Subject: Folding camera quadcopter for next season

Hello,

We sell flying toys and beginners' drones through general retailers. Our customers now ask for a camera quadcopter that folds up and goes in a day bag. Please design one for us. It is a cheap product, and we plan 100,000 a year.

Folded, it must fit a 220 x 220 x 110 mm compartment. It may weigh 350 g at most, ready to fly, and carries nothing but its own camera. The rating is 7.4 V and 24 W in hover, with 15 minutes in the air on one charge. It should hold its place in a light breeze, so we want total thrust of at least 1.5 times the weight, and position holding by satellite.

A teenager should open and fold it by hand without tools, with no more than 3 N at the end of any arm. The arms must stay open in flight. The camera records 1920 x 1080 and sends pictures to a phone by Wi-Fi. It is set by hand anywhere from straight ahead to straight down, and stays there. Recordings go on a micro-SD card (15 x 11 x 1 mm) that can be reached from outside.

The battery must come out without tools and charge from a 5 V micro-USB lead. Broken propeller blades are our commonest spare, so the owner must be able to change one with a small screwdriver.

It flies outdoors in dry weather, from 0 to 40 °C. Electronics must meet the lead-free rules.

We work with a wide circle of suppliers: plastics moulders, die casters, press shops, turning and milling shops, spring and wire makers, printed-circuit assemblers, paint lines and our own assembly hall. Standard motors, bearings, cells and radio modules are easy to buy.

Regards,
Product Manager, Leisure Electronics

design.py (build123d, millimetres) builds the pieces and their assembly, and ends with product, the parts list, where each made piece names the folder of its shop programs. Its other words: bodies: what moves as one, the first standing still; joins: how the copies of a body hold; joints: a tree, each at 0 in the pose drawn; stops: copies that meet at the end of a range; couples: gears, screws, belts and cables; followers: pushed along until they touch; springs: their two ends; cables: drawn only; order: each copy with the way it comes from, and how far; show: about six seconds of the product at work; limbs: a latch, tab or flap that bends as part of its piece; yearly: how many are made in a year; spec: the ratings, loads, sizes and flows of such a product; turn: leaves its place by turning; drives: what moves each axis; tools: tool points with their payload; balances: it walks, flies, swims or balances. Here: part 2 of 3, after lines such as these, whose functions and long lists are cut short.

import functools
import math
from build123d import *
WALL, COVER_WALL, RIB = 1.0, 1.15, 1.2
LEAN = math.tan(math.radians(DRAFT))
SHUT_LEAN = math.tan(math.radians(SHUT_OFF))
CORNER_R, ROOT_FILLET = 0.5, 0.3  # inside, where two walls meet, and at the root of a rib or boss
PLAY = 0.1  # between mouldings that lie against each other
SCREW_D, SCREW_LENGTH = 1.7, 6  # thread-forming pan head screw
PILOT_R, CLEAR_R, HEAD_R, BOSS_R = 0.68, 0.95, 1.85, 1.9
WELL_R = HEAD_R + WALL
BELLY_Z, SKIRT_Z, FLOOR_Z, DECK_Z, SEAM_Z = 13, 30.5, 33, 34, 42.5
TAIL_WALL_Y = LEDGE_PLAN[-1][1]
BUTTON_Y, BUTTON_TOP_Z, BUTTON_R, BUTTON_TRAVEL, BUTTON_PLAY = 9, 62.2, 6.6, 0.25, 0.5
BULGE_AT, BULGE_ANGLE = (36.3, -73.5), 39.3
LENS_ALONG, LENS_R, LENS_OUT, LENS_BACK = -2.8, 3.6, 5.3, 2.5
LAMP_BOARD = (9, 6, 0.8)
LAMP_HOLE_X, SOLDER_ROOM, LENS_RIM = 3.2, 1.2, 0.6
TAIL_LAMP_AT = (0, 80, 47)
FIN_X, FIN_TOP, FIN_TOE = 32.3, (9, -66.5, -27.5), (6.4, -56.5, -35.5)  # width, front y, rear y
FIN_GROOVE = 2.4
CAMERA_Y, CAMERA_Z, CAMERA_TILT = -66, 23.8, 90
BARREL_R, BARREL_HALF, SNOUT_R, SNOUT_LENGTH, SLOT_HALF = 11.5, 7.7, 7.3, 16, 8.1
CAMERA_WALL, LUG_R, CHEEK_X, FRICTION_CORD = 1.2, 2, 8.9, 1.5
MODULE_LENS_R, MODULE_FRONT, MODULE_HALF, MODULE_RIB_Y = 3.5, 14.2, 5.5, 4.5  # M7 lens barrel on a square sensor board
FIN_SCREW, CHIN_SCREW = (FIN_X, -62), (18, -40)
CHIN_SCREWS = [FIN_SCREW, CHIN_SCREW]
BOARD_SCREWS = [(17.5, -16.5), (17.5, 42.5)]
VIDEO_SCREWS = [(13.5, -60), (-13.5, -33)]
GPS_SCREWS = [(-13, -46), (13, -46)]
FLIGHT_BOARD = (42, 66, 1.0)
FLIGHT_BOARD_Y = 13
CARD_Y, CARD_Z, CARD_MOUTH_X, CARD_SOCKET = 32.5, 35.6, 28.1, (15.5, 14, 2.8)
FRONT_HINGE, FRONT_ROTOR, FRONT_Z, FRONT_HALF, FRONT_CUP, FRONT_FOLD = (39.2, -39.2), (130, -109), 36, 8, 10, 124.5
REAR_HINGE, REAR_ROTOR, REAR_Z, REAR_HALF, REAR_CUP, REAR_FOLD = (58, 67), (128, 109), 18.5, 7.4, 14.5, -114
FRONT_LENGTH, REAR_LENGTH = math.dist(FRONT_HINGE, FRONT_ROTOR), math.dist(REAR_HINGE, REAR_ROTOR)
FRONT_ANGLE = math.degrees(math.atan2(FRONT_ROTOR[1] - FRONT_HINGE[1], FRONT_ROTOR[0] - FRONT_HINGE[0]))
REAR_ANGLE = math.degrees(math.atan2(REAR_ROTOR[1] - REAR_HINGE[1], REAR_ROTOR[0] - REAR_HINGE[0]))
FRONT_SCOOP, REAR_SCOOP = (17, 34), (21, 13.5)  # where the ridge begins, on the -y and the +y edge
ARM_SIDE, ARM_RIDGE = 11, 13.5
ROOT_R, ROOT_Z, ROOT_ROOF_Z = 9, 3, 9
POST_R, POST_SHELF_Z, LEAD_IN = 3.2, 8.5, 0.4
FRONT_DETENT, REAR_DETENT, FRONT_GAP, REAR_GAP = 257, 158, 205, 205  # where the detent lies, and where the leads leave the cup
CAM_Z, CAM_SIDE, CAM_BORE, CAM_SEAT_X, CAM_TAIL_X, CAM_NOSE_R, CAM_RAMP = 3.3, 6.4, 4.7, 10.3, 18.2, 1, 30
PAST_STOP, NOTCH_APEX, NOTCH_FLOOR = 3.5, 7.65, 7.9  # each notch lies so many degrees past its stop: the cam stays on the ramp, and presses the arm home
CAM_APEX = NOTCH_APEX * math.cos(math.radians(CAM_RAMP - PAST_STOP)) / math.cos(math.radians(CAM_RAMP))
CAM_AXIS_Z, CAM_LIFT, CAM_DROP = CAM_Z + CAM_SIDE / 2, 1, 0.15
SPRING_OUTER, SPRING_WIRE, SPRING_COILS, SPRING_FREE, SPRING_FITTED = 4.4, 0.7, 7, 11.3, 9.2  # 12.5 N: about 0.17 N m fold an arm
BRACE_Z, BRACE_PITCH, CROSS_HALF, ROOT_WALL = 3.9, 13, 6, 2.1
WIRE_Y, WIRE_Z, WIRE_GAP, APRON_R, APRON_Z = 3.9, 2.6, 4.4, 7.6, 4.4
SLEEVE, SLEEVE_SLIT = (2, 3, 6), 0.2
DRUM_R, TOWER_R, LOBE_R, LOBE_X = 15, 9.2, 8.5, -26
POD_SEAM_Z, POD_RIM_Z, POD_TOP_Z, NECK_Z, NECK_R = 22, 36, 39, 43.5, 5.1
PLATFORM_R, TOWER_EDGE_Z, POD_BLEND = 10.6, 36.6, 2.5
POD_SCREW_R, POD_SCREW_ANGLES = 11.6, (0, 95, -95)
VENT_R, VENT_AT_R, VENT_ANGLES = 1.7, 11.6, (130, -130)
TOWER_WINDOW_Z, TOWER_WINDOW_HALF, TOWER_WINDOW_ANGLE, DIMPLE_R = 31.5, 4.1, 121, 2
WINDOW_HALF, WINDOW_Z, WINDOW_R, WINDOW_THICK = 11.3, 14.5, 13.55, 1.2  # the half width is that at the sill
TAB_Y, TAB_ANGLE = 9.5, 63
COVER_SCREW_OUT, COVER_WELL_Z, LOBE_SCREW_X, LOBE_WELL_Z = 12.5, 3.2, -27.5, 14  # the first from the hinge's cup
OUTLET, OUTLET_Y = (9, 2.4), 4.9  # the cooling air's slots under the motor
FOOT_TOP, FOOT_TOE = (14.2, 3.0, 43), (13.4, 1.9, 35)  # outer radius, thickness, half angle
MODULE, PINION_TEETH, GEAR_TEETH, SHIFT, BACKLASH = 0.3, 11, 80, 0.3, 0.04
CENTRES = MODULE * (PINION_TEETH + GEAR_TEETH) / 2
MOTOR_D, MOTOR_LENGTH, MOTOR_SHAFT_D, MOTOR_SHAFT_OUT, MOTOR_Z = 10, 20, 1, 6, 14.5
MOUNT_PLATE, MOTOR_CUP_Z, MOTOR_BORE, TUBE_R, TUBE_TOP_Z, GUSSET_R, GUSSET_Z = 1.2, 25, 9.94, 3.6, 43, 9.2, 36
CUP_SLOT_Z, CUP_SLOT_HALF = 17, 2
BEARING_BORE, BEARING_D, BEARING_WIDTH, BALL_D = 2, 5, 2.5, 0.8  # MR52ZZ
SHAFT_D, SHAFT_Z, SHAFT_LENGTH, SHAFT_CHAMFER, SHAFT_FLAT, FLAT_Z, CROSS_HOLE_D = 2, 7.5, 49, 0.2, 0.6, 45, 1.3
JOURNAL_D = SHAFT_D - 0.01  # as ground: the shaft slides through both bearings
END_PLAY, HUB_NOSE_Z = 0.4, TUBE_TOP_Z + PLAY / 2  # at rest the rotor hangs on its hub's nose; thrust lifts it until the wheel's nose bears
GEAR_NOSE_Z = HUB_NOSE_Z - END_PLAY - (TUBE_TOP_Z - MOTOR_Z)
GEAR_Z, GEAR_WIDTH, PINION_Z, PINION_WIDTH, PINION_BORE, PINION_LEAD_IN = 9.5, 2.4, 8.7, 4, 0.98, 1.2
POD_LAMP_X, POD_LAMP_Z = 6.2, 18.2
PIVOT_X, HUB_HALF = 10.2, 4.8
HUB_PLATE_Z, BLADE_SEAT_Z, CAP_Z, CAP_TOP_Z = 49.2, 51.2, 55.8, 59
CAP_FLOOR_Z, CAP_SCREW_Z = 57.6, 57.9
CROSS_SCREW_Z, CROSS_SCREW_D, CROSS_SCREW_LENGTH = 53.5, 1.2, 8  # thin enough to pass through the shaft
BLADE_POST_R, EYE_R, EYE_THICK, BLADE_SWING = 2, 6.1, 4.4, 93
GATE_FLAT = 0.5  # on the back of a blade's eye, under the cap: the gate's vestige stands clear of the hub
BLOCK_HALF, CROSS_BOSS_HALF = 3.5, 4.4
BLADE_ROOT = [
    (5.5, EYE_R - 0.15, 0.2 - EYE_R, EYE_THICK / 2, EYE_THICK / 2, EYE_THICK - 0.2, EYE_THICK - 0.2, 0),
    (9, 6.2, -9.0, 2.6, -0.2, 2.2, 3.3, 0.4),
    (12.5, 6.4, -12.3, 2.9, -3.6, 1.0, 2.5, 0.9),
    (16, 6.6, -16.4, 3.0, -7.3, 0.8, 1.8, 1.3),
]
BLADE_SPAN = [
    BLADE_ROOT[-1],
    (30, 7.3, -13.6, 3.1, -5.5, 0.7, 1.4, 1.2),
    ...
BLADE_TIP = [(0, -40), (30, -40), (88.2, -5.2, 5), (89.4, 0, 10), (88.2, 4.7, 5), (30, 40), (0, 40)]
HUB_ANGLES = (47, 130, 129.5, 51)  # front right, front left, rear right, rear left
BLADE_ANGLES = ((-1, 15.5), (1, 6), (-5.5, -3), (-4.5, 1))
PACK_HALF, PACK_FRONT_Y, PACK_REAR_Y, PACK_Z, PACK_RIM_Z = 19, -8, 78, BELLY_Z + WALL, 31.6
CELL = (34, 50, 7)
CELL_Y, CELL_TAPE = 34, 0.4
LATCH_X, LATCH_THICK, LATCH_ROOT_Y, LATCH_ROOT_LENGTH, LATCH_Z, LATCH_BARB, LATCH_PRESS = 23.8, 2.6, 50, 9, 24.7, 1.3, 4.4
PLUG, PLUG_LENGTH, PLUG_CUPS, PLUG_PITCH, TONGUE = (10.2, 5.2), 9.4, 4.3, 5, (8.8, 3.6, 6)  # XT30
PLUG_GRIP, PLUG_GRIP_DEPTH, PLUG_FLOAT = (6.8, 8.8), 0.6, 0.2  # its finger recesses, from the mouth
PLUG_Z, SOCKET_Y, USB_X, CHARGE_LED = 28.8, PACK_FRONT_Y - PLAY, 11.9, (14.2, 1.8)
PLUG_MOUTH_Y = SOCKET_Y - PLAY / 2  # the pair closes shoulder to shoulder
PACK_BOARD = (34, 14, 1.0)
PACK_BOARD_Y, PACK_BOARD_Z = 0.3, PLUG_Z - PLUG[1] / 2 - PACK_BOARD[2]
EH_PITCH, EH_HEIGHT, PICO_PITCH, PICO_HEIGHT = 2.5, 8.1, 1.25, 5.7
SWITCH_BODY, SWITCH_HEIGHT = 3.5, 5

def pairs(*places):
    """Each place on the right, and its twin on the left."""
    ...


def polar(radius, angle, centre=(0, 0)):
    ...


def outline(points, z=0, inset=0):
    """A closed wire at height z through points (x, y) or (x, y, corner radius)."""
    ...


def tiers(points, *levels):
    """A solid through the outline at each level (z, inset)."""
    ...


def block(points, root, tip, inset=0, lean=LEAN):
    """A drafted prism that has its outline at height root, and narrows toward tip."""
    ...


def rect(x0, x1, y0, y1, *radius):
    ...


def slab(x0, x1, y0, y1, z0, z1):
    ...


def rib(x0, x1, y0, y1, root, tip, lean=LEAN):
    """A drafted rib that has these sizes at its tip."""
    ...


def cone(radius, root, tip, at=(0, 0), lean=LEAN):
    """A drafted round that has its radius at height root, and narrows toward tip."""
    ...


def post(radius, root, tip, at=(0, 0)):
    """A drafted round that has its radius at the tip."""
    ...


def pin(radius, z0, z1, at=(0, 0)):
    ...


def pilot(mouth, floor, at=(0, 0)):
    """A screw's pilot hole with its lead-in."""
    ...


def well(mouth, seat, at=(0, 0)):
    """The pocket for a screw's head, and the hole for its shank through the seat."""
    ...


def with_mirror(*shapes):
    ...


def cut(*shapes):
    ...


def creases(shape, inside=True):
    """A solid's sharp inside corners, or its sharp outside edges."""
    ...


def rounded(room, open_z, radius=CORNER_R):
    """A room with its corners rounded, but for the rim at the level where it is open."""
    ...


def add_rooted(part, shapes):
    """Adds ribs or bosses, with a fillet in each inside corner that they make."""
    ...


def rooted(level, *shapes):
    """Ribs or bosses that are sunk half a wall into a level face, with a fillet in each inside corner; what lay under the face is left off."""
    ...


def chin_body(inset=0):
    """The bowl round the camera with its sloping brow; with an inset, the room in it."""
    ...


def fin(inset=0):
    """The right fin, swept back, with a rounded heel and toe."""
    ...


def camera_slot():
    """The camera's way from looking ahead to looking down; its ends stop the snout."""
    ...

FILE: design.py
def make_chin():
    """The camera's fairing and the two front fins, on one flange."""
    inside = chin_body(WALL / 2)
    groove = (fin() - Pos(0, 0.5, 0.5) * fin()) & slab(FIN_X - FIN_GROOVE / 2, FIN_X + FIN_GROOVE / 2, -90, FIN_TOE[2] - 3, -1, FLOOR_Z - 2)
    with BuildPart() as part:
        add(chin_body())
        add(block(rect(-FIN_X, FIN_X, FIN_TOP[1] + 2, FIN_TOP[2] - 8), FLOOR_Z, FLOOR_Z - WALL))
        add(with_mirror(fin() - groove))
        cut(chin_body(COVER_WALL), *with_mirror(rounded(fin(WALL + 0.05) & Pos(0, 0.5, 0.5) * fin(WALL), FLOOR_Z)))
        # Cheeks that bear the camera's lugs, and screw bosses
        add_rooted(part, with_mirror(rib(CHEEK_X + 0.1, CHEEK_X + 0.1 + WALL, CAMERA_Y - 6, CAMERA_Y + 6, 5, FLOOR_Z - 0.5) & inside))
        add_rooted(part, with_mirror(post(BOSS_R, 10, FLOOR_Z, CHIN_SCREW) & inside, post(BOSS_R, 5, FLOOR_Z, FIN_SCREW) & fin(0.9)))
        with BuildSketch(Plane.YZ):
            with BuildLine():
                ThreePointArc(*[polar(LUG_R + 0.05, angle, (CAMERA_Y, CAMERA_Z)) for angle in (180, 270, 0)])
                Polyline((CAMERA_Y + LUG_R + 0.05, CAMERA_Z), (CAMERA_Y + LUG_R + 0.3, FLOOR_Z), (CAMERA_Y - LUG_R - 0.3, FLOOR_Z), (CAMERA_Y - LUG_R - 0.05, CAMERA_Z))
            make_face()
        extrude(amount=CHEEK_X + 2, both=True, mode=Mode.SUBTRACT)
        cut(camera_slot())
        cut(*[hole for at in pairs(*CHIN_SCREWS) for hole in pilot(FLOOR_Z, FLOOR_Z - SCREW_LENGTH - 0.3, at)])
    return part.part


def solder_pockets():
    return with_mirror(slab(LAMP_HOLE_X - 1.2, LAMP_HOLE_X + 1.1, -1.1, 1.1, 0, SOLDER_ROOM))


def make_headlight_lens():
    """A hollow dome along z. Its flange has a rim round the lamp board, and a pocket over each solder joint."""
    tip, length, width = LENS_BACK + LENS_OUT, LAMP_BOARD[0] + PLAY, LAMP_BOARD[1] + PLAY
    with BuildPart() as part:
        with BuildSketch(Plane.XZ):
            with BuildLine():
                Polyline((0, tip - 1.3), (LENS_R - 1.2, tip - 2.1), (LENS_R - 1.05, 0), (LENS_R, 0), (LENS_R, 1), (LENS_R - 0.08, tip - 1.2))
                TangentArc((0, tip), (LENS_R - 0.08, tip - 1.2), tangent=(1, 0))
                Line((0, tip), (0, tip - 1.3))
            make_face()
        revolve(axis=Axis.Z)
        with BuildSketch(Plane.XY.offset(-LENS_RIM)):
            RectangleRounded(length + 2 * WALL, width + 2 * WALL, 1 + WALL)
            Circle(LENS_R - 0.5, mode=Mode.SUBTRACT)
        extrude(amount=LENS_RIM + WALL)
        cut(tiers(rect(-length / 2, length / 2, -width / 2, width / 2, 1), (0, 0), (-LENS_RIM, -0.15)))
        cut(*solder_pockets())
    return part.part


# ---------------------------------------------------------------- camera: origin on the tilt axis, looking along +z, +y up

def barrel(side, inset=0):
    """The front (1) or rear (-1) half of the drum about x."""
    drum = Solid.make_cylinder(BARREL_R - inset, 40, Plane.YZ.offset(-20))
    return drum & block(rect(-BARREL_HALF, BARREL_HALF, -20, 20), 0, side * 15, inset)


def make_camera_front():
    with BuildPart() as part:
        add(barrel(1))
        add(cone(SNOUT_R, 1, SNOUT_LENGTH))
        fillet(part.edges().sort_by(Axis.Z)[-1], 0.6)
        cut(barrel(1, CAMERA_WALL), cone(SNOUT_R - CAMERA_WALL, 1, SNOUT_LENGTH - 1.8))
        add(post(MODULE_LENS_R + CAMERA_WALL, SNOUT_LENGTH - 1, MODULE_FRONT - 3.5))
        cut(pin(MODULE_LENS_R + 0.03, 5, MODULE_FRONT), cone(2.8, SNOUT_LENGTH, MODULE_FRONT - 0.1, lean=0.3))
        cut(cone(MODULE_LENS_R + 0.3, MODULE_FRONT - 3.5, MODULE_FRONT - 3.5 + LEAD_IN, lean=1))
        # Four ribs with a lead-in take the sensor board's edges, and keep the horizon level
        for y in (-MODULE_RIB_Y, MODULE_RIB_Y):
            guide = tiers(rect(MODULE_HALF + 0.01, BARREL_HALF, y - WALL / 2, y + WALL / 2), (0.2, 0.3), (1, 0), (BARREL_R, -0.1))
            add(with_mirror(guide & barrel(1, CAMERA_WALL / 2)))
        with BuildSketch(Plane.XY.offset(SNOUT_LENGTH)):
            Circle(4.9)
            Circle(3.9, mode=Mode.SUBTRACT)
        extrude(amount=-0.6, mode=Mode.SUBTRACT)
        lug = Solid.make_cylinder(LUG_R, CHEEK_X + 1.6 - BARREL_HALF + 0.5, Plane.YZ.offset(BARREL_HALF - 0.5))
        add(with_mirror(lug - slab(0, BARREL_HALF + PLAY, -5, 5, -5, 0)))
    return part.part


def make_camera_back():
    with BuildPart() as part:
        add(barrel(-1))
        cut(barrel(-1, CAMERA_WALL))
        # Four ribs stand up into the front half and locate it
        for y in (-8, 8):
            edge = BARREL_HALF - CAMERA_WALL
            add(with_mirror(rib(edge - 1, edge + 0.4, y - WALL / 2, y + WALL / 2, -10, -0.1) & barrel(-1, WALL / 2)))
            add(with_mirror(rib(edge - 1.2, edge - 0.05, y - 0.6, y + 0.6, -10, 1.5) & Solid.make_cylinder(BARREL_R - WALL / 2, 40, Plane.YZ.offset(-20))))
        cut(rib(-2.5, 2.5, -1, 2.5, -13, -9))  # for the cable
    return part.part


def make_camera_module():
    """2-megapixel sensor board with its lens holder and barrel."""
    with BuildPart() as part:
        add([slab(-MODULE_HALF, MODULE_HALF, -MODULE_HALF, MODULE_HALF, 1, 2), slab(-4, 4, -4, 4, 2, 6.5), pin(MODULE_LENS_R, 6.5, MODULE_FRONT), slab(-3, 3, -1.2, 1.2, -0.5, 1)])
        cut(cone(2.2, MODULE_FRONT, MODULE_FRONT - 0.6, lean=1))
    return part.part


def make_camera_glass():
    with BuildPart() as part:
        with BuildSketch(Plane.XZ):
            with BuildLine():
                Polyline((0, MODULE_FRONT + 0.5), (0, MODULE_FRONT - 0.6), (1.6, MODULE_FRONT - 0.6), (2.2, MODULE_FRONT))
                TangentArc((0, MODULE_FRONT + 0.5), (2.2, MODULE_FRONT), tangent=(1, 0))
            make_face()
        revolve(axis=Axis.Z)
    return part.part


def make_friction_ring():
    with BuildPart() as part:
        Torus(LUG_R + FRICTION_CORD / 2, FRICTION_CORD / 2)
    return part.part


# ---------------------------------------------------------------- arms: origin on the hinge at the underside, +x toward the rotor

def blended(body):
    """Rounds the two upright creases between a pod's drum and its tower."""
    x = (TOWER_R ** 2 - DRUM_R ** 2 - CENTRES ** 2) / (2 * CENTRES)
    return body.fillet(POD_BLEND, [edge for edge in body.edges() if abs(edge.center().X - x) < 0.6 and abs(edge.center().Y) > TOWER_R - 1.5 and abs((edge % 0.5).Z) > 0.95])


def pod_sleeve(root, tip, inset=0):
    """Drum, motor tower and lobe, with the rotor's axis at the origin; with an inset, the room in them."""
    lobe = [(LOBE_X - LOBE_R, -LOBE_R, LOBE_R), (-8, -LOBE_R), (-8, LOBE_R), (LOBE_X - LOBE_R, LOBE_R, LOBE_R)]
    solids = cone(DRUM_R - inset, root, tip), cone(TOWER_R - inset, root, tip, (-CENTRES, 0)), block(lobe, root, tip, inset)
    drum, *others = [rounded(solid, root) if inset else solid for solid in solids]
    return drum.fuse(*others) if inset else blended(drum.fuse(*others))


def beam(length, half, scoop, inset=0):
    """The arm's channel: flat on top at the root, then a slanted facet up to the ridge."""
    side = half - (ARM_SIDE - WALL) * LEAN
    section = [(-half, WALL - 2 * inset), (half, WALL - 2 * inset), (side, ARM_SIDE), (0, ARM_RIDGE), (-side, ARM_SIDE)]
    bar = Solid.extrude(Plane.YZ * Face(outline(section, 0, inset)), (length + LOBE_X, 0, 0))
    start, end = Vector(scoop[0], -half, ARM_SIDE - inset), Vector(scoop[1], half, ARM_SIDE - inset)
    across = (end - start).normalized()
    facet = Plane(start - across * 20, x_dir=(across.Y, -across.X, 0), z_dir=-across)
    return bar - Solid.extrude(facet * Face(outline([(-60, 0), (0.4 * inset, 0), (6 + 0.4 * inset, 4), (-60, 4)])), across * 80)


def detent_notch():
    """A notch down the outside of the root, on +x, and the pad that backs it inside. Its ramp lies flat on the cam's nose at the stop."""
    slope = math.tan(math.radians(CAM_RAMP - PAST_STOP))
    floor, mouth = (NOTCH_FLOOR - NOTCH_APEX) / slope, (ROOT_R + 0.2 - NOTCH_APEX) / slope
    notch = tiers([(NOTCH_FLOOR, floor), (NOTCH_FLOOR, -floor), (ROOT_R + 0.2, -mouth), (ROOT_R + 0.2, mouth)], (ROOT_Z, 0), (ARM_SIDE, (ROOT_Z - ARM_SIDE) * LEAN))
    pad = block([(NOTCH_FLOOR - WALL, 1), (NOTCH_FLOOR - WALL, -1), (ROOT_R, -5), (ROOT_R, 5)], ROOT_Z, ROOT_ROOF_Z + WALL / 2, lean=-LEAN)
    return notch, pad & pin(ROOT_R - WALL / 2, 0, ARM_SIDE)


def notch_angles(fold, detent):
    """Where an arm's notches lie, for open and for folded."""
    past = math.copysign(PAST_STOP, fold)
    return detent + past, detent - fold - past


def arm_room(length, half, scoop, inset=WALL):
    """All that the core forms under an arm: the channel, the root's drum and the pod."""
    roof_z = ROOT_ROOF_Z + WALL - inset
    channel = beam(length, half, scoop, inset) - slab(-1, ROOT_R - 0.6, -10, 10, roof_z, 20)
    return channel, rounded(cone(ROOT_R - inset, 0, roof_z), 0), Pos(length, 0, 0) * pod_sleeve(0, POD_SEAM_Z - inset, inset - WALL * LEAN)


def window_sides(play=0):
    # The window's ends lean for the mould's shut-off
    return rib(5, 20, play - WINDOW_HALF, WINDOW_HALF - play, POD_SEAM_Z + 1, WINDOW_Z, SHUT_LEAN)


def window_notch():
    return window_sides() - pin(WINDOW_R - PLAY, WALL, POD_SEAM_Z + 2)


def vents(z0, z1):
    return [pin(VENT_R, z0, z1, polar(VENT_AT_R, angle)) for angle in VENT_ANGLES]


def brace(start, end, root, tip):
    """A drafted rib between two places in plan."""
    angle = math.degrees(math.atan2(end[1] - start[1], end[0] - start[0]))
    return Location((*start, 0), (0, 0, angle)) * rib(0, math.dist(start, end), -WALL / 2, WALL / 2, root, tip)


def bulkhead_x(cup):
    return cup + COVER_SCREW_OUT + CROSS_HALF


def arm_braces(length, half, cup):
    """Thick walls and a cross at the root, a bulkhead, and a zigzag to the pod: they keep the open channel from twisting."""
    top, end, bulkhead = ARM_RIDGE + 1, length + LOBE_X - LOBE_R - 3, bulkhead_x(cup)
    bays = round((end - bulkhead) / BRACE_PITCH)
    zigzag = [(bulkhead + WALL / 2 + (end - bulkhead) * k / bays, (half - WALL / 2) * (-1) ** k) for k in range(bays + 1)]
    runs = [*zip(zigzag, zigzag[1:]), *[((bulkhead - 2 * CROSS_HALF - WALL / 2, y), (bulkhead + WALL / 2, -y)) for y in (half - WALL, WALL - half)]]
    walls = [rib(ROOT_R - 2.4, bulkhead + WALL / 2, y, y + ROOT_WALL, top, BRACE_Z) for y in (half - ROOT_WALL, -half)]
    return [*walls, rib(bulkhead, bulkhead + WALL, -half, half, top, BRACE_Z), *[brace(a, b, top, BRACE_Z) for a, b in runs]]


@functools.cache
def arm(length, half, cup, scoop, fold, detent, window):
    screw_at = (cup + COVER_SCREW_OUT, 0)
    notch, pad = detent_notch()
    channel, drum, pod = arm_room(length, half, scoop)
    boss = post(BOSS_R, ARM_RIDGE + 1, COVER_WELL_Z, screw_at)
    pockets = (channel & slab(0, length, -half, half, BRACE_Z, ARM_RIDGE)).cut(boss, *arm_braces(length, half, cup))
    with BuildPart() as part:
        add([beam(length, half, scoop), cone(ROOT_R, WALL, ARM_SIDE), Pos(length, 0, 0) * pod_sleeve(WALL, POD_SEAM_Z)])
        # The channel: one way for the leads, and above it a rounded pocket between each two braces
        cut(channel & slab(-1, length, -half, half, -1, BRACE_Z), drum, pod)
        cut(*[rounded(pocket, BRACE_Z) for pocket in pockets.solids()])
        cut(pin(cup + 0.3, 0, ROOT_Z))
        # Journal bore, and the detent's notches for open and folded
        cut(pin(POST_R + 0.12, ROOT_ROOF_Z, ARM_SIDE), cone(POST_R + 0.45, ROOT_ROOF_Z, ROOT_ROOF_Z + LEAD_IN, lean=1))
        for angle in notch_angles(fold, detent):
            add(Rot(0, 0, angle) * pad)
            cut(Rot(0, 0, angle) * notch)
        # Bosses for the channel cover
        add(post(BOSS_R, BRACE_Z, COVER_WELL_Z, screw_at))
        cut(*pilot(COVER_WELL_Z, ARM_SIDE - WALL, screw_at))
        with Locations((length, 0, 0)):
            add(rooted(POD_SEAM_Z - WALL, post(BOSS_R, POD_SEAM_Z - WALL / 2, LOBE_WELL_Z, (LOBE_SCREW_X, 0))))
            cut(*pilot(LOBE_WELL_Z, POD_SEAM_Z, (LOBE_SCREW_X, 0)), cone(1.3, POD_SEAM_Z, POD_SEAM_Z - 0.7, (LOBE_SCREW_X, 0), 1))
            # The deck's openings for the motor mount, its screws, the leads and the cooling air
            under = POD_SEAM_Z - WALL - CORNER_R
            cut(pin(8.7, under, POD_SEAM_Z), pin(MOTOR_D / 2 + 2.2, under, POD_SEAM_Z, (-CENTRES, 0)), slab(-CENTRES - 8.8, -CENTRES, -1.8, 1.8, under, POD_SEAM_Z))
            cut(*vents(under, POD_SEAM_Z), *[pin(CLEAR_R, under, POD_SEAM_Z, polar(POD_SCREW_R, angle)) for angle in POD_SCREW_ANGLES])
            if window:
                tab_way = (pin(WINDOW_R + 0.04, under, POD_SEAM_Z) - pin(WINDOW_R - WINDOW_THICK - PLAY, under, POD_SEAM_Z)) & slab(5, 20, TAB_Y - 0.2, 20, under, POD_SEAM_Z)
                cut(window_notch(), tab_way, tab_way.mirror(Plane.XZ))
    return part.part


def make_front_arm_right():
    return arm(FRONT_LENGTH, FRONT_HALF, FRONT_CUP, FRONT_SCOOP, FRONT_FOLD, FRONT_DETENT, True)


def make_rear_arm_right():
    return arm(REAR_LENGTH, REAR_HALF, REAR_CUP, REAR_SCOOP, REAR_FOLD, REAR_DETENT, False)


def left_hand(right):
    with BuildPart() as part:
        add(right)
        mirror(about=Plane.XZ, mode=Mode.REPLACE)
    return part.part


def make_front_arm_left():
    return left_hand(make_front_arm_right())


def make_rear_arm_left():
    return left_hand(make_rear_arm_right())


def foot_section(z, radius, thick, angle):
    outer, inner = ([(*polar(r, a), z) for a in (-angle, 0, angle)] for r in (radius, radius - thick))
    return Wire([Edge.make_three_point_arc(*outer), Edge.make_line(outer[2], inner[2]), Edge.make_three_point_arc(*inner[::-1]), Edge.make_line(inner[0], outer[0])])


def cover_wells(length, cup):
    return [((cup + COVER_SCREW_OUT, 0), COVER_WELL_Z), ((length + LOBE_SCREW_X, 0), LOBE_WELL_Z)]


def arm_cover(length, half, cup, foot):
    """Closes the channel and the pod from below; the rear one carries the foot."""
    with BuildPart() as part:
        tip = math.sqrt((cup + 0.3) ** 2 - (half - 1.4) ** 2)
        add([block(rect(tip, length + LOBE_X, -half, half), WALL, 0, lean=0.4), Pos(length, 0, 0) * pod_sleeve(WALL, 0)])
        cut(pin(cup + 0.3, 0, WALL))
        # The apron carries the leads over the hinge's fixed rim into the root
        apron = cone(cup + 1.7, WALL / 2, APRON_Z) & rib(0, 20, ROOT_WALL + 0.2 - half, half - ROOT_WALL - 0.2, WALL / 2, APRON_Z)
        apron = apron.cut(cone(cup + 0.3, 0, APRON_Z - RIB), pin(APRON_R, 0, APRON_Z))
        add(apron.fillet(LEAD_IN, apron.edges().group_by(Axis.Z)[-1].filter_by(GeomType.CIRCLE)))
        # Lips that locate it, two ribs under the pod, and the screw wells
        inner = half - WALL - PLAY - 0.05
        add([rib(bulkhead_x(cup) + SLEEVE[2] - 1, length + LOBE_X - LOBE_R + 4, y, y + COVER_WALL, WALL / 2, WALL + 1.2) for y in (inner - COVER_WALL, -inner)])
        add(rib(cup + 3, length + LOBE_X - LOBE_R - 0.5, 0.5 - inner, inner - 0.5, WALL / 2, COVER_WALL))
        with Locations((length, 0, 0)):
            add((cone(DRUM_R - WALL - PLAY, WALL, WALL + 1.5) - pin(DRUM_R - WALL - RIB - PLAY, 0, 5)) & slab(-4, 20, -20, 20, 0, 5))
            cut(*vents(0, WALL))
            if foot:
                heel = (FOOT_TOE[0] - 0.3, FOOT_TOE[1] - 0.6, FOOT_TOE[2] - 5)
                add(Solid.make_loft([foot_section(0, *FOOT_TOP), foot_section(1.2 - REAR_Z, *FOOT_TOE), foot_section(-REAR_Z, *heel)], ruled=True))
        ribs = [Pos(length, 0, 0) * rib(LOBE_X - LOBE_R + 1.5, DRUM_R - 1.7, y, y + RIB, WALL / 2, 6 if foot else 4.5) for y in (1.7, -1.7 - RIB)]
        add(rooted(WALL, *ribs, *[post(WELL_R, WALL / 2, top, at) for at, top in cover_wells(length, cup)]))
        with BuildSketch():
            with Locations((length - CENTRES, 0)):
                with GridLocations(1, 2 * OUTLET_Y, 1, 2):
                    SlotOverall(*OUTLET)
        extrude(amount=WALL, mode=Mode.SUBTRACT)
        cut(*[hole for at, top in cover_wells(length, cup) for hole in well(0, top - WALL, at)])
    return part.part


def make_front_arm_cover():
    return arm_cover(FRONT_LENGTH, FRONT_HALF, FRONT_CUP, False)


def make_rear_arm_cover():
    return arm_cover(REAR_LENGTH, REAR_HALF, REAR_CUP, True)


def make_detent_cam():
    """A square slider along x with a wedge nose; the spring lies inside it. The origin lies on the hinge's axis."""
    half, slope = CAM_SIDE / 2, math.tan(math.radians(CAM_RAMP))
    nose = [(CAM_APEX, 0, CAM_NOSE_R), (CAM_APEX + CAM_SIDE * slope, -CAM_SIDE), (CAM_TAIL_X + 1, -CAM_SIDE), (CAM_TAIL_X + 1, CAM_SIDE), (CAM_APEX + CAM_SIDE * slope, CAM_SIDE)]
    along_x = Location(Plane.YZ)
    with BuildPart() as part:
        add(along_x * block(rect(-half, half, -half, half, 0.8), CAM_TAIL_X, CAM_APEX - 1, lean=0.009))
        add(tiers(nose, (-CAM_SIDE, 0), (CAM_SIDE, 0)), mode=Mode.INTERSECT)
        cut(along_x * block(rect(-CAM_BORE / 2, CAM_BORE / 2, -CAM_BORE / 2, CAM_BORE / 2, 1), CAM_TAIL_X, CAM_SEAT_X, lean=0.009))
    return part.part


def make_wire_sleeve():
    """Slit along its length, so that it goes round leads that have their plugs on."""
    with BuildPart() as part:
        add(ring(*SLEEVE))
        cut(slab(-SLEEVE_SLIT / 2, SLEEVE_SLIT / 2, 0, SLEEVE[1], 0, SLEEVE[2]))
    return part.part


def make_detent_spring():
    with BuildPart() as part:
        with BuildSketch():
            Circle(SPRING_OUTER / 2)
            Circle(SPRING_OUTER / 2 - SPRING_WIRE, mode=Mode.SUBTRACT)
        extrude(amount=SPRING_FITTED)
    return part.part


# ---------------------------------------------------------------- pods: origin on the rotor's axis at the arm's underside

def pod_top_body(inset=0):
    """Drum, raised platform, tower and its skirt; with an inset, the room in them."""
    step, foot = POD_SEAM_Z * LEAN + inset, POD_SEAM_Z - bool(inset)
    tower = TOWER_R - step - 0.2
    edge = TOWER_EDGE_Z - 0.4 * inset
    rim = POD_RIM_Z - inset
    drum, platform = cone(DRUM_R - step, foot, rim), cone(PLATFORM_R - inset, rim, POD_TOP_Z - inset, lean=0.1)
    shaft = cone(tower, foot, rim, (-CENTRES, 0))
    body = rounded(drum, foot).fuse(shaft, rounded(platform, rim)) if inset else blended(drum.fuse(shaft)).fuse(platform)
    return body.fuse(cone(tower - (rim - foot) * LEAN, rim, edge, (-CENTRES, 0)),
                     cone(tower - (edge - foot) * LEAN, edge, POD_TOP_Z - inset, (-CENTRES, 0), 1),
                     cone(LOBE_R - step - 0.1, foot, POD_SEAM_Z + 2.4 - inset, (-CENTRES - 2.6, 0), 0.25))

def pod_top_openings():
    """The tower's two windows, its roof slots and centre hole, and the drum's vents."""
    tower = Pos(-CENTRES, 0, 0)
    # The windows' sides and backs lean for the mould's shut-off
    window = rib(3, 12, -TOWER_WINDOW_HALF, TOWER_WINDOW_HALF, POD_TOP_Z + 1, TOWER_WINDOW_Z, SHUT_LEAN) - cone(7.15, TOWER_WINDOW_Z - 1, POD_TOP_Z + 2, lean=2 * SHUT_LEAN)
    windows = [Rot(0, 0, side * TOWER_WINDOW_ANGLE) * window for side in (1, -1)]
    slots = [Rot(0, 0, angle) * slab(2, 4.9, -0.8, 0.8, POD_TOP_Z - WALL, POD_TOP_Z + 1) for angle in (65, 180, -65)] + [pin(0.9, POD_TOP_Z - WALL, POD_TOP_Z + 1)]
    return [tower * shape for shape in windows + slots] + [post(VENT_R, POD_TOP_Z + 1, POD_RIM_Z - WALL - 0.2, polar(VENT_AT_R, angle)) for angle in VENT_ANGLES]


def vent_hood():
    """Two cheeks that slope down from the platform to the rim, round a vent on +x."""
    half, foot = VENT_R + 0.2 + WALL, POD_RIM_Z - WALL
    hood = block([(VENT_AT_R - half, -half, half), (DRUM_R, -half), (DRUM_R, half), (VENT_AT_R - half, half, half)], POD_RIM_Z, POD_TOP_Z)
    hood = hood.fuse(cone(half, POD_RIM_Z, foot, (VENT_AT_R, 0))) & cone(DRUM_R - 0.1, POD_RIM_Z - 0.5, POD_TOP_Z, lean=0.8).fuse(pin(DRUM_R, foot, POD_RIM_Z - 0.5))
    mouth = [(VENT_AT_R - half + WALL, WALL - half, half - WALL), (DRUM_R + 1, WALL - half), (DRUM_R + 1, half - WALL), (VENT_AT_R - half + WALL, half - WALL, half - WALL)]
    return hood & pin(DRUM_R - 0.7, 0, NECK_Z), block(mouth, POD_RIM_Z, POD_TOP_Z + 1, lean=-LEAN)


def make_pod_top():
    seat = POD_SEAM_Z + MOUNT_PLATE
    hood, mouth = vent_hood()
    with BuildPart() as part:
        add(pod_top_body())
        add(cone(NECK_R, POD_TOP_Z - 0.5, NECK_Z))
        cut(pod_top_body(WALL))
        cut(post(TUBE_R + PLAY, POD_RIM_Z, NECK_Z), cone(TUBE_R + 0.7, POD_TOP_Z - WALL, POD_TOP_Z - WALL + 0.6, lean=1))
        boss = post(BOSS_R, POD_TOP_Z, seat, (POD_SCREW_R, 0)).fuse(rib(POD_SCREW_R, DRUM_R - 1.05, -1.4, 1.4, POD_TOP_Z, seat),
                                                                   post(DIMPLE_R + WALL, POD_TOP_Z, POD_RIM_Z - 0.3 - WALL, (POD_SCREW_R, 0))) & pod_top_body(WALL / 2)
        add([Rot(0, 0, angle) * boss for angle in POD_SCREW_ANGLES] + [Rot(0, 0, angle) * hood for angle in VENT_ANGLES])
        add(rib(4.2 - CENTRES, 5.3 - CENTRES, -2, 2, POD_TOP_Z - WALL / 2, MOTOR_Z + MOTOR_LENGTH + 2 * PLAY))  # keeps the motor down
        for at in [polar(POD_SCREW_R, angle) for angle in POD_SCREW_ANGLES]:
            cut(*pilot(seat, POD_RIM_Z - WALL, at), pin(PILOT_R - 0.15, POD_RIM_Z - 2, POD_TOP_Z, at), post(DIMPLE_R, POD_TOP_Z + 1, POD_RIM_Z - 0.3, at))
        cut(*[Rot(0, 0, angle) * mouth for angle in VENT_ANGLES])
        cut(*pod_top_openings())
    return part.part


def motor_cup_slots():
    """Three slots leave the can open to the air that the propeller drives through the tower, and take the glue; the leads run down the inboard one."""
    top = MOTOR_CUP_Z + 1
    return [rib(-CENTRES - 8, -CENTRES, -1.4, 1.4, top, CUP_SLOT_Z, SHUT_LEAN), rib(-CENTRES - CUP_SLOT_HALF, CUP_SLOT_HALF - CENTRES, -8, 8, top, CUP_SLOT_Z, SHUT_LEAN)]


def make_motor_mount():
    """Motor cup and bearing tube on one plate, so that one tool sets the gears' centre distance; glass-filled nylon bears the motor's heat."""
    plate, top, motor = POD_SEAM_Z, POD_SEAM_Z + MOUNT_PLATE, (-CENTRES, 0)
    with BuildPart() as part:
        with BuildSketch(Plane.XY.offset(plate)):
            Circle(6.5)
            with Locations((-CENTRES / 2, 0)):
                Rectangle(CENTRES, 9)
            for angle in POD_SCREW_ANGLES:
                SlotCenterPoint(polar(POD_SCREW_R / 2, angle), polar(POD_SCREW_R, angle), 2 * BOSS_R)
                with Locations(polar(POD_SCREW_R, angle)):
                    Circle(CLEAR_R, mode=Mode.SUBTRACT)
        extrude(amount=MOUNT_PLATE)
        cup = MOTOR_D / 2 + 1.2
        add([post(TUBE_R, plate, TUBE_TOP_Z), cone(TUBE_R + (TUBE_TOP_Z - plate) * LEAN, plate, MOTOR_Z), cone(cup, plate, MOTOR_CUP_Z, motor), cone(cup, plate, MOTOR_Z - 1.2, motor)])
        gusset = brace((TUBE_R - WALL, 0), (GUSSET_R + WALL, 0), top - PLAY, GUSSET_Z) & cone(GUSSET_R, top - PLAY, GUSSET_Z, lean=(GUSSET_R - TUBE_R + 0.2) / (GUSSET_Z - top))
        add([Rot(0, 0, angle) * gusset for angle in (*POD_SCREW_ANGLES, 180)])
        add([rib(POD_LAMP_X - 1.1, POD_LAMP_X - 0.05, -2, 2, plate, MOTOR_Z + 1), rib(3, POD_LAMP_X - 0.5, -WALL / 2, WALL / 2, plate, MOTOR_Z + 1)])
        cut(pin(MOTOR_BORE / 2, MOTOR_Z, MOTOR_CUP_Z, motor), cone(MOTOR_BORE / 2, CUP_SLOT_Z + 0.5, MOTOR_CUP_Z, motor, -0.009))
        cut(cone(MOTOR_D / 2 + 0.3, MOTOR_CUP_Z, MOTOR_CUP_Z - 0.6, motor, 0.6), pin(2.4, 0, MOTOR_Z, motor))
        cut(*motor_cup_slots())
        for mouth, way in ((MOTOR_Z, 1), (TUBE_TOP_Z, -1)):
            cut(pin(BEARING_D / 2 - 0.015, mouth, mouth + way * BEARING_WIDTH), cone(BEARING_D / 2 + 0.15, mouth, mouth + way * 0.4, lean=0.6), cone(2.1, mouth, top))
    return part.part


def make_pod_window():
    """A milky band round the outboard side of a front pod; a tab at each end stands behind the wall."""
    foot, high = Plane.XY.offset(WINDOW_Z + PLAY / 2), POD_SEAM_Z - WINDOW_Z - PLAY
    with BuildPart() as part:
        with BuildSketch(foot):
            Circle(WINDOW_R + WINDOW_THICK)
            Circle(WINDOW_R, mode=Mode.SUBTRACT)
        extrude(amount=high)
        add(window_sides(PLAY), mode=Mode.INTERSECT)
        with BuildSketch(foot):
            Circle(WINDOW_R)
            Polygon((0, 0), polar(40, -TAB_ANGLE), polar(40, TAB_ANGLE), align=None, mode=Mode.INTERSECT)
            Circle(WINDOW_R - WINDOW_THICK, mode=Mode.SUBTRACT)
            Rectangle(40, 2 * TAB_Y, mode=Mode.SUBTRACT)
        extrude(amount=high)
    return part.part


def gear_outline(teeth, shift, thinner):
    """Involute teeth of 20 degrees, each flank one arc, with a tooth on +x."""
    pitch, alpha = MODULE * teeth / 2, math.radians(20)
    base, tip, root = pitch * math.cos(alpha), pitch + MODULE * (1 + shift), pitch - MODULE * (1.25 - shift)
    involute = lambda angle: math.tan(angle) - angle
    half = lambda r: math.degrees((MODULE * (math.pi / 2 + 2 * shift * math.tan(alpha)) - thinner) / (2 * pitch) + involute(alpha) - involute(math.acos(base / r)))
    low = max(root, base)
    edges = []
    for k in range(teeth):
        middle, following = 360 * k / teeth, 360 * (k + 1) / teeth
        rise, fall = ([polar(r, middle + side * half(r)) for r in (low, (low + tip) / 2, tip)] for side in (-1, 1))
        edges += [Edge.make_three_point_arc(*rise), Edge.make_line(rise[2], fall[2]), Edge.make_three_point_arc(*fall[::-1])]
        gap = [fall[0], *([polar(root, middle + half(low)), polar(root, following - half(low))] if root < low else []), polar(low, following - half(low))]
        edges += [Edge.make_line(a, b) for a, b in zip(gap, gap[1:])]
    return Face(Wire(edges))


def make_main_gear():
    """Rim, pierced web and hub. The hub's nose carries the thrust into the lower bearing; its closed end stops the shaft and takes the gate."""
    rim, middle = MODULE * GEAR_TEETH / 2 - 1.7, GEAR_Z + GEAR_WIDTH / 2
    with BuildPart() as part:
        extrude(Pos(0, 0, GEAR_Z) * gear_outline(GEAR_TEETH, -SHIFT, BACKLASH), amount=GEAR_WIDTH, dir=(0, 0, 1))
        cut(cone(rim, GEAR_Z, middle - WALL / 2), cone(rim, GEAR_Z + GEAR_WIDTH, middle + WALL / 2))
        add([cone(2.4, middle, SHAFT_Z - WALL), cone(2.4, middle, GEAR_NOSE_Z - 0.65), pin(1.5, middle, GEAR_NOSE_Z)])
        with PolarLocations(6.4, 6):
            add(pin(2.3, GEAR_Z, GEAR_Z + GEAR_WIDTH), mode=Mode.SUBTRACT)
        cut(pin(SHAFT_D / 2 - 0.03, SHAFT_Z, GEAR_NOSE_Z), cone(SHAFT_D / 2 + 0.12, GEAR_NOSE_Z, GEAR_NOSE_Z - LEAD_IN, lean=0.6))
    return part.part


def make_pinion():
    with BuildPart() as part:
        extrude(gear_outline(PINION_TEETH, SHIFT, BACKLASH), amount=PINION_WIDTH, dir=(0, 0, 1))
        cut(pin(PINION_BORE / 2, 0, PINION_WIDTH), cone(PINION_LEAD_IN / 2, PINION_WIDTH, PINION_WIDTH - 0.3, lean=1))
    return part.part


def make_rotor_shaft():
    """The flat on its top end drives the hub and clocks it; the hub's cross screw passes through the hole."""
    # Its foot is knurled for the main gear; the knurl is drawn plain
    with BuildPart() as part:
        Cylinder(JOURNAL_D / 2, SHAFT_LENGTH, align=(Align.CENTER, Align.CENTER, Align.MIN))
        chamfer(part.edges().filter_by(GeomType.CIRCLE), SHAFT_CHAMFER)
        cut(slab(-SHAFT_D, SHAFT_D, SHAFT_FLAT, SHAFT_D, FLAT_Z - SHAFT_Z, SHAFT_LENGTH))
        with BuildSketch(Plane.XZ):
            with Locations((0, CROSS_SCREW_Z - SHAFT_Z)):
                Circle(CROSS_HOLE_D / 2)
        extrude(amount=SHAFT_D, both=True, mode=Mode.SUBTRACT)
    return part.part


def ring(bore, outside, width):
    with BuildPart() as part:
        with BuildSketch():
            Circle(outside / 2)
            Circle(bore / 2, mode=Mode.SUBTRACT)
        extrude(amount=width)
    return part.part


def ball_track(more=0):
    return Pos(0, 0, BEARING_WIDTH / 2) * Solid.make_torus((BEARING_BORE + BEARING_D) / 4, BALL_D / 2 + more)


def make_bearing_inner():
    # The balls are drawn as one ring with it
    with BuildPart() as part:
        add([ring(BEARING_BORE, 3.0, BEARING_WIDTH), ball_track()])
    return part.part


def make_bearing_outer():
    with BuildPart() as part:
        add(ring(3.1, BEARING_D, BEARING_WIDTH))
        cut(ball_track(0.02), pin(2.05, 0, 0.2), pin(2.05, BEARING_WIDTH - 0.2, BEARING_WIDTH))  # the shields lie back
    return part.part


def make_motor_can():
    """Its front face is z = 0, and the shaft points down."""
    with BuildPart() as part:
        Cylinder(MOTOR_D / 2, MOTOR_LENGTH, align=(Align.CENTER, Align.CENTER, Align.MIN))
        fillet(part.edges().group_by(Axis.Z)[0], 0.4)
        add(pin(1.75, -0.5, 0))
        cut(pin(MOTOR_D / 2 - 0.5, MOTOR_LENGTH - 0.4, MOTOR_LENGTH), pin(MOTOR_SHAFT_D / 2 + 0.03, -1, MOTOR_LENGTH - 2))
    return part.part


def make_motor_shaft():
    # Its end is knurled for the pinion; the knurl is left plain
    with BuildPart() as part:
        add(pin(MOTOR_SHAFT_D / 2, -MOTOR_SHAFT_OUT, MOTOR_LENGTH - 3))
        chamfer(part.edges().group_by(Axis.Z)[0], 0.1)
    return part.part


# ---------------------------------------------------------------- propellers

def hub_bore():
    """Round at its mouth, then a ramp up to the flat that fits the shaft's."""
    radius, flat = SHAFT_D / 2 + 0.02, SHAFT_FLAT + 0.02
    key = Solid.extrude(Plane.YZ.offset(-SHAFT_D) * Face(outline([(SHAFT_D, FLAT_Z - 0.5), (SHAFT_D, CAP_Z), (flat, CAP_Z), (flat, FLAT_Z + 0.9)])), (2 * SHAFT_D, 0, 0))
    return (pin(radius, TUBE_TOP_Z, CAP_Z) - key).fuse(cone(radius + 0.2, TUBE_TOP_Z, TUBE_TOP_Z + LEAD_IN, lean=0.6))


def make_hub():
    """Stem, lower plate, two blade posts, and the block between them that stops the blades."""
    with BuildPart() as part:
        with BuildSketch(Plane.XY.offset(HUB_PLATE_Z)):
            SlotCenterToCenter(2 * PIVOT_X, 2 * HUB_HALF)
        extrude(amount=BLADE_SEAT_Z - HUB_PLATE_Z)
        fillet(part.edges().group_by(Axis.Z)[0], 0.6)
        add([cone(3.1, HUB_PLATE_Z, NECK_Z + 0.4), pin(1.5, HUB_NOSE_Z, NECK_Z + 0.4)])
        reach = PIVOT_X - EYE_R - 0.2
        add([block(rect(-x, x, -y, y), BLADE_SEAT_Z, CAP_Z) for x, y in ((reach, BLOCK_HALF), (BOSS_R, CROSS_BOSS_HALF))])
        with Locations(*pairs((PIVOT_X, 0))):
            add(cone(BLADE_POST_R, BLADE_SEAT_Z, CAP_Z + 0.5))
            cut(*pilot(CAP_Z + 0.5, HUB_PLATE_Z))
        cut(hub_bore())
        with BuildSketch(Plane.XZ):
            with Locations((0, CROSS_SCREW_Z)):
                Circle(0.4 * CROSS_SCREW_D)
        extrude(amount=HUB_HALF, both=True, mode=Mode.SUBTRACT)
    return part.part


def make_hub_cap():
    """Oblong, with a rim, three rings and a rib between them."""
    with BuildPart() as part:
        with BuildSketch(Plane.XY.offset(CAP_Z)):
            SlotCenterToCenter(2 * PIVOT_X, 2 * HUB_HALF)
        extrude(amount=CAP_TOP_Z - CAP_Z, taper=2)
        fillet(part.edges().group_by(Axis.Z)[-1], 0.5)
        with BuildSketch(Plane.XY.offset(CAP_FLOOR_Z)):
            SlotCenterToCenter(2 * PIVOT_X, 2 * HUB_HALF - 2.2)
            Rectangle(2 * PIVOT_X, WALL, mode=Mode.SUBTRACT)
            Circle(2.7, mode=Mode.SUBTRACT)
            with Locations(*pairs((PIVOT_X, 0))):
                Circle(2.7, mode=Mode.SUBTRACT)
        extrude(amount=3, mode=Mode.SUBTRACT)
        with Locations(*pairs((PIVOT_X, 0))):
            cut(pin(HEAD_R - 0.1, CAP_SCREW_Z, CAP_TOP_Z), pin(CLEAR_R, CAP_Z, CAP_TOP_Z), pin(BLADE_POST_R + 0.05, CAP_Z, CAP_Z + 0.5))
        cut(post(SHAFT_D / 2 + 0.1, CAP_TOP_Z, CAP_Z))
    return part.part


def camber_line(row, lift=0):
    """Points of a blade section from the leading to the trailing edge: on its top (1), underside (-1) or midway (0)."""
    x, lead_y, trail_y, lead_z, trail_z, land, thick, camber = row
    points = []
    for t, fullness in ((0, 0), (0.1, 0.65), (0.3, 1), (0.6, 0.7), (1, 0)):
        z = lead_z + (trail_z - lead_z) * t + 4 * camber * t * (1 - t) + lift * (land + (thick - land) * fullness) / 2
        points.append(Vector(x, lead_y + (trail_y - lead_y) * t, z))
    return points


def chord_curve(points):
    return Edge.make_spline(points, parameters=[0, 0.1, 0.3, 0.6, 1])


def aerofoil(row):
    top, under = camber_line(row, 1), camber_line(row, -1)
    return Wire([chord_curve(top), Edge.make_line(top[-1], under[-1]), chord_curve(under), Edge.make_line(under[0], top[0])])


@functools.cache
def make_blade_a():
    """Turns anticlockwise seen from above: origin on the pivot, the span along +x, the leading edge at +y."""
    neck = BLADE_ROOT[0][0] + 0.1
    with BuildPart() as part:
        add(tiers([(-EYE_R, -EYE_R, EYE_R), (neck, -EYE_R), (neck, EYE_R), (-EYE_R, EYE_R, EYE_R)], (0, 0.06), (EYE_THICK / 2, 0), (EYE_THICK, 0.06)))
        add(Solid.make_loft([aerofoil(row) for row in BLADE_ROOT]))
        add(Solid.make_loft([aerofoil(row) for row in BLADE_SPAN]) & tiers(BLADE_TIP, (-20, 0), (20, 0)))
        cut(cone(BLADE_POST_R + PLAY, 0, EYE_THICK))
        cut(tiers(rect(-EYE_R - 1, GATE_FLAT - EYE_R, -EYE_R, EYE_R), (0, -0.06), (EYE_THICK / 2, 0), (EYE_THICK, -0.06)))
        coring = cone(EYE_R - 1.3, 0, EYE_THICK - 1.5) & block(rect(GATE_FLAT + 1.1 - EYE_R, EYE_R, -EYE_R, EYE_R), 0, EYE_THICK)
        cut(coring - post(BLADE_POST_R + 1.4, EYE_THICK, -1))  # the eye is cored from below
    return part.part


def make_blade_b():
    return left_hand(make_blade_a())


# ---------------------------------------------------------------- battery

def make_battery_case():
    """A tray with a sprung latch along each side, each on a boxed root; the barbs catch behind the belly's tail wall."""
    plan = rect(-PACK_HALF, PACK_HALF, PACK_FRONT_Y, PACK_REAR_Y, 2)
    catch, inner, front = TAIL_WALL_Y - WALL - 0.25, LATCH_X - LATCH_THICK, LATCH_ROOT_Y - LATCH_ROOT_LENGTH
    latch = [(PACK_HALF - 0.5, front - 4), (LATCH_X - 0.8, front), (LATCH_X, front + 3), (LATCH_X, catch - 4.5), (LATCH_X + LATCH_BARB, catch - 0.5), (LATCH_X + LATCH_BARB, catch), (LATCH_X, catch),
             (LATCH_X, TAIL_WALL_Y + 1), (LATCH_X + 0.8, TAIL_WALL_Y + 2), (LATCH_X + 0.8, PACK_REAR_Y), (inner + 1, PACK_REAR_Y),
             (inner + 1, TAIL_WALL_Y + 2), (inner, TAIL_WALL_Y - 2), (inner, LATCH_ROOT_Y + 0.7, 1), (PACK_HALF - 0.5, LATCH_ROOT_Y - 0.3)]
    with BuildPart() as part:
        add(block(plan, PACK_RIM_Z, PACK_Z))
        fillet(part.edges().group_by(Axis.Z)[0], CORNER_R + WALL)
        add(with_mirror(block(latch, PACK_RIM_Z, LATCH_Z)))
        cut(*with_mirror(block(rect(PACK_HALF + 0.15, inner + 0.6, front + 1, LATCH_ROOT_Y - 2, 0.8), PACK_RIM_Z, LATCH_Z, lean=-LEAN)))
        cut(rounded(block(plan, PACK_RIM_Z, PACK_Z + WALL, WALL), PACK_RIM_Z))
        # Three ribs on each side wall carry the pack board, and a fourth takes the plugs' push
        edge, rear = PACK_BOARD[0] / 2 - RIB, PACK_BOARD_Y + PACK_BOARD[1] / 2 + PLAY
        seats = [(PACK_BOARD_Y - WALL + k * PACK_BOARD[1] / 3, PACK_BOARD_Z) for k in (-1, 0, 1)]
        add(with_mirror(*[rib(edge, PACK_HALF - 0.7, y, y + WALL, PACK_Z + WALL, top) for y, top in (*seats, (rear, PACK_BOARD_Z + 2))]))
        add(rib(-10, 10, CELL_Y + CELL[1] / 2 + 1, CELL_Y + CELL[1] / 2 + 1 + WALL, PACK_Z + WALL / 2, PACK_RIM_Z - 4))
        fillet([edge for edge in creases(part.part) if edge.center().Y < CELL_Y + CELL[1] / 2 + 3], ROOT_FILLET)
        cut(*battery_notches())
    return part.part


def battery_notches():
    """In the front wall: for the power socket and the micro-USB charging socket."""
    return [rib(x - half, x + half, PACK_FRONT_Y - 1, PACK_FRONT_Y + 1.3, PACK_RIM_Z + 1, PACK_BOARD_Z + 0.9, SHUT_LEAN) for x, half in ((0, PLUG[0] / 2 + PLAY), (USB_X, 4.2))]


def make_battery_lid():
    plan = rect(-PACK_HALF, PACK_HALF, PACK_FRONT_Y, PACK_REAR_Y, 2)
    lip = rect(-PACK_HALF, PACK_HALF, PACK_FRONT_Y + 14, PACK_REAR_Y, 3)
    with BuildPart() as part:
        add(block(plan, PACK_RIM_Z, PACK_RIM_Z + COVER_WALL))
        add(block(lip, PACK_RIM_Z, PACK_RIM_Z - 1, WALL + PLAY) - block(lip, PACK_RIM_Z, PACK_RIM_Z - 1, 2 * WALL + PLAY, -LEAN))
        cut(pin(1, PACK_RIM_Z, FLOOR_Z, (CHARGE_LED[0], PACK_BOARD_Y + CHARGE_LED[1])))  # the charging light shows through it
    return part.part


def make_cell():
    with BuildPart() as part:
        Box(*CELL, align=(Align.CENTER, Align.CENTER, Align.MIN))
        fillet(part.edges().filter_by(Axis.Y), 2)
    return part.part


def make_cell_tape():
    with BuildPart() as part:
        Box(24, 40, CELL_TAPE, align=(Align.CENTER, Align.CENTER, Align.MIN))
    return part.part


def plug_tongue(*levels):
    """The XT30's tongue through levels (depth from the shoulder, inset), keyed by two bevels on its minus side."""
    x, z, bevel = TONGUE[0] / 2, TONGUE[1] / 2, 1.2
    section = [(-x, z), (-x, -z), (x - bevel, -z), (x, bevel - z), (x, z - bevel), (x - bevel, z)]
    return Pos(0, SOCKET_Y, PLUG_Z) * (Plane.XZ * tiers(section, *levels))


def make_pack_board():
    with BuildPart() as part:
        with BuildSketch():
            RectangleRounded(*PACK_BOARD[:2], 1)
        extrude(amount=PACK_BOARD[2])
    return part.part


def make_pack_socket():
    # XT30PW-F; its bent pins end on the board's face
    low = PLUG_Z - PLUG[1] / 2
    with BuildPart() as part:
        add([slab(-4.95, 4.95, SOCKET_Y, SOCKET_Y + 4, low, low + PLUG[1]), plug_tongue((0, 0), (TONGUE[2] - LEAD_IN, 0), (TONGUE[2], LEAD_IN))])
        with Locations(*pairs((PLUG_PITCH / 2, SOCKET_Y))):
            add([slab(-0.8, 0.8, 4, 8.8, PLUG_Z - 0.8, PLUG_Z + 0.8), slab(-0.8, 0.8, 7.2, 8.8, low, PLUG_Z)])
    return part.part


def make_battery_plug():
    """XT30U-M with its two solder cups; it floats in the frame's cradle, keyed by its finger recesses."""
    with BuildPart() as part:
        add(slab(-PLUG[0] / 2, PLUG[0] / 2, PLUG_MOUTH_Y - PLUG_LENGTH, PLUG_MOUTH_Y, PLUG_Z - PLUG[1] / 2, PLUG_Z + PLUG[1] / 2))
        cut(plug_tongue((0, -0.3), (LEAD_IN, -0.05), (TONGUE[2] + 0.5, -0.05)))
        cut(*with_mirror(slab(PLUG[0] / 2 - PLUG_GRIP_DEPTH, PLUG[0], PLUG_MOUTH_Y - PLUG_GRIP[1], PLUG_MOUTH_Y - PLUG_GRIP[0], 0, FLOOR_Z)))
        with BuildSketch(Plane.XZ.offset(PLUG_LENGTH - PLUG_MOUTH_Y)):
            with Locations(*pairs((PLUG_PITCH / 2, PLUG_Z))):
                Circle(1.1)
        extrude(amount=PLUG_CUPS)
    return part.part


# ---------------------------------------------------------------- electronics and screws

def make_flight_board():
    with BuildPart() as part:
        with BuildSketch():
            RectangleRounded(*FLIGHT_BOARD[:2], 2)
            with Locations(*[(x, y - FLIGHT_BOARD_Y) for x, y in pairs(*BOARD_SCREWS)]):
                Circle(1, mode=Mode.SUBTRACT)
        extrude(amount=FLIGHT_BOARD[2])
    return part.part


def make_lamp_board():
    with BuildPart() as part:
        with BuildSketch():
            RectangleRounded(*LAMP_BOARD[:2], 1)
        extrude(amount=LAMP_BOARD[2])
    return part.part


def connector(ways, pitch, length, depth, height):
    # A keyed board socket with its plug pushed in, as one solid without its solder pins
    with BuildPart() as part:
        add(slab(-length / 2, length / 2, -depth / 2, depth / 2, 0, height - 1.5))
        add(slab(0.5 - length / 2, length / 2 - 0.5, 0.5 - depth / 2, depth / 2 - 0.5, 0, height))
        cut(slab(-0.6, 0.6, depth / 2 - 0.5, depth / 2, 1.5, height))
        with Locations((0, 0, height)):
            with GridLocations(pitch, 1, ways, 1):
                Box(pitch * 0.7, 1.2, 1, mode=Mode.SUBTRACT)
    return part.part


def make_motor_connector():
    return connector(2, EH_PITCH, 7.5, 3.8, EH_HEIGHT)


def pico_connector(ways):
    return connector(ways, PICO_PITCH, PICO_PITCH * (ways - 1) + 3, 3.2, PICO_HEIGHT)


def make_switch_body():
    with BuildPart() as part:
        add(slab(-3, 3, -3, 3, 0, SWITCH_BODY))
        with GridLocations(7.5, 4.5, 2, 2):
            add(slab(-0.75, 0.75, -0.35, 0.35, 0, 0.3))
        cut(pin(1.8, SWITCH_BODY - 0.8 - BUTTON_TRAVEL, SWITCH_BODY))
    return part.part


def make_switch_plunger():
    with BuildPart() as part:
        add(pin(1.75, SWITCH_BODY - 0.8, SWITCH_HEIGHT))
    return part.part


def make_motor_fuse():
    # Chip size 1206
    with BuildPart() as part:
        add(slab(-1.6, 1.6, -0.8, 0.8, 0, 0.6))
    return part.part


def make_watchdog():
    # SOT-23 with five legs
    with BuildPart() as part:
        add([slab(-1.45, 1.45, -0.8, 0.8, 0, 1.1), *[slab(x - 0.2, x + 0.2, -1.4, 1.4 if x else 0, 0, 0.15) for x in (-0.95, 0, 0.95)]])
    return part.part


def make_video_board():
    """Wi-Fi video board with its shield can, micro-SD slot (card 15 x 11) and two sockets."""
    with BuildPart() as part:
        with BuildSketch():
            with Locations((0, -46.5)):
                RectangleRounded(33, 33, 2)
            with Locations(*VIDEO_SCREWS):
                Circle(1, mode=Mode.SUBTRACT)
        extrude(amount=1)
        add([slab(-14, 9, -61, -45, 1, 3), slab(1, 15, -43, -31, 1, 2.8), slab(-10.5, -3.5, -34.5, -31, 1, 4.2), slab(-4, 4, -45, -41, -2, 0)])
        cut(slab(2.4, 13.6, -42, -31, 1.3, 2.3))
    return part.part


def make_card_socket():
    """Brings the video board's card slot out to the side wall."""
    with BuildPart() as part:
        Box(*CARD_SOCKET, align=(Align.MAX, Align.CENTER, Align.MIN))
        cut(slab(-13, 0, -5.6, 5.6, 1.2, 2.2))
    return part.part


def make_gps_module():
    """Satellite receiver and compass under an 18 x 18 x 4 patch antenna."""
    y = GPS_SCREWS[0][1]
    with BuildPart() as part:
        with BuildSketch():
            with Locations((0, y)):
                RectangleRounded(32, 21, 2)
            with Locations(*GPS_SCREWS):
                Circle(1, mode=Mode.SUBTRACT)
        extrude(amount=1)
        add([tiers(rect(-9, 9, y - 9, y + 9, 1.5), (1, 0), (5, 0)), slab(-7, 7, y - 8, y + 4, -2, 0), slab(1, 10, y + 6.5, y + 10.5, -2.8, 0)])
    return part.part


def tapping_screw(d, length):
    head, high = 0.95 * d, 0.83 * d
    with BuildPart() as part:
        with BuildSketch(Plane.XZ):
            Polygon((0, -length), (0.15, -length), (d / 2, 0.8 * d - length), (d / 2, 0), (head, 0), (head, 0.58 * high), (0.69 * head, high), (0, high), align=None)
        revolve(axis=Axis.Z)
        with BuildSketch(Plane.XY.offset(high)):
            Rectangle(d, 0.25 * d)
            Rectangle(0.25 * d, d)
        extrude(amount=-0.6 * high, mode=Mode.SUBTRACT)
    return part.part


# ---------------------------------------------------------------- places

def mirrored(at, angle):
    """A right-hand place, and the place of its left-hand twin."""
    return [Location(at, (0, 0, angle)), Location((-at[0], *at[1:]), (0, 0, 180 - angle))]


def point(place, *at):
    return [round(v, 3) for v in (place * Location(Vector(*at))).position]


def direction(place, *way):
    return [round(b - a, 3) for a, b in zip(point(place, 0, 0, 0), point(place, *way))]


CORNERS = ["front right", "front left", "rear right", "rear left"]
FOLDS = [FRONT_FOLD, -FRONT_FOLD, REAR_FOLD, -REAR_FOLD]
SPINS = [-1, 1, 1, -1]  # 1: anticlockwise seen from above
UP_FROM_BELOW = Rot(180, 0, 0)
arms = mirrored((*FRONT_HINGE, FRONT_Z), FRONT_ANGLE) + mirrored((*REAR_HINGE, REAR_Z), REAR_ANGLE)
CUPS, DETENT_ANGLES = [FRONT_CUP] * 2 + [REAR_CUP] * 2, [FRONT_DETENT, -FRONT_DETENT, REAR_DETENT, -REAR_DETENT]
detents = [place * Location((0, 0, CAM_AXIS_Z), (0, 0, angle)) for place, angle in zip(arms, DETENT_ANGLES)]
pods = [place * Pos(length, 0, 0) for place, length in zip(arms, [FRONT_LENGTH] * 2 + [REAR_LENGTH] * 2)]
rotors = [Location(pod.position, (0, 0, angle)) for pod, angle in zip(pods, HUB_ANGLES)]
motors = [pod * Pos(-CENTRES, 0, MOTOR_Z) for pod in pods]
blades = [[rotor * Rot(0, 0, end) * Location((PIVOT_X, 0, BLADE_SEAT_Z + PLAY), (0, 0, angle)) for end, angle in zip((0, 180), angles)] for rotor, angles in zip(rotors, BLADE_ANGLES)]
bearings = [pod * Pos(0, 0, z) for pod in pods for z in (MOTOR_Z, TUBE_TOP_Z - BEARING_WIDTH)]
lenses = [place * Location((LENS_ALONG, side * LENS_BACK, 0), (90 * side, 0, 0)) for side, place in zip((1, -1), mirrored((*BULGE_AT, SEAM_Z), BULGE_ANGLE))]
lamps = [lens * Pos(0, 0, -LAMP_BOARD[2]) for lens in lenses] + [pod * Pos(POD_LAMP_X, 0, POD_LAMP_Z) * Location(Plane.YZ) for pod in pods[:2]] + [Location(TAIL_LAMP_AT)]
camera = Location((0, CAMERA_Y, CAMERA_Z), (90, 0, 0))
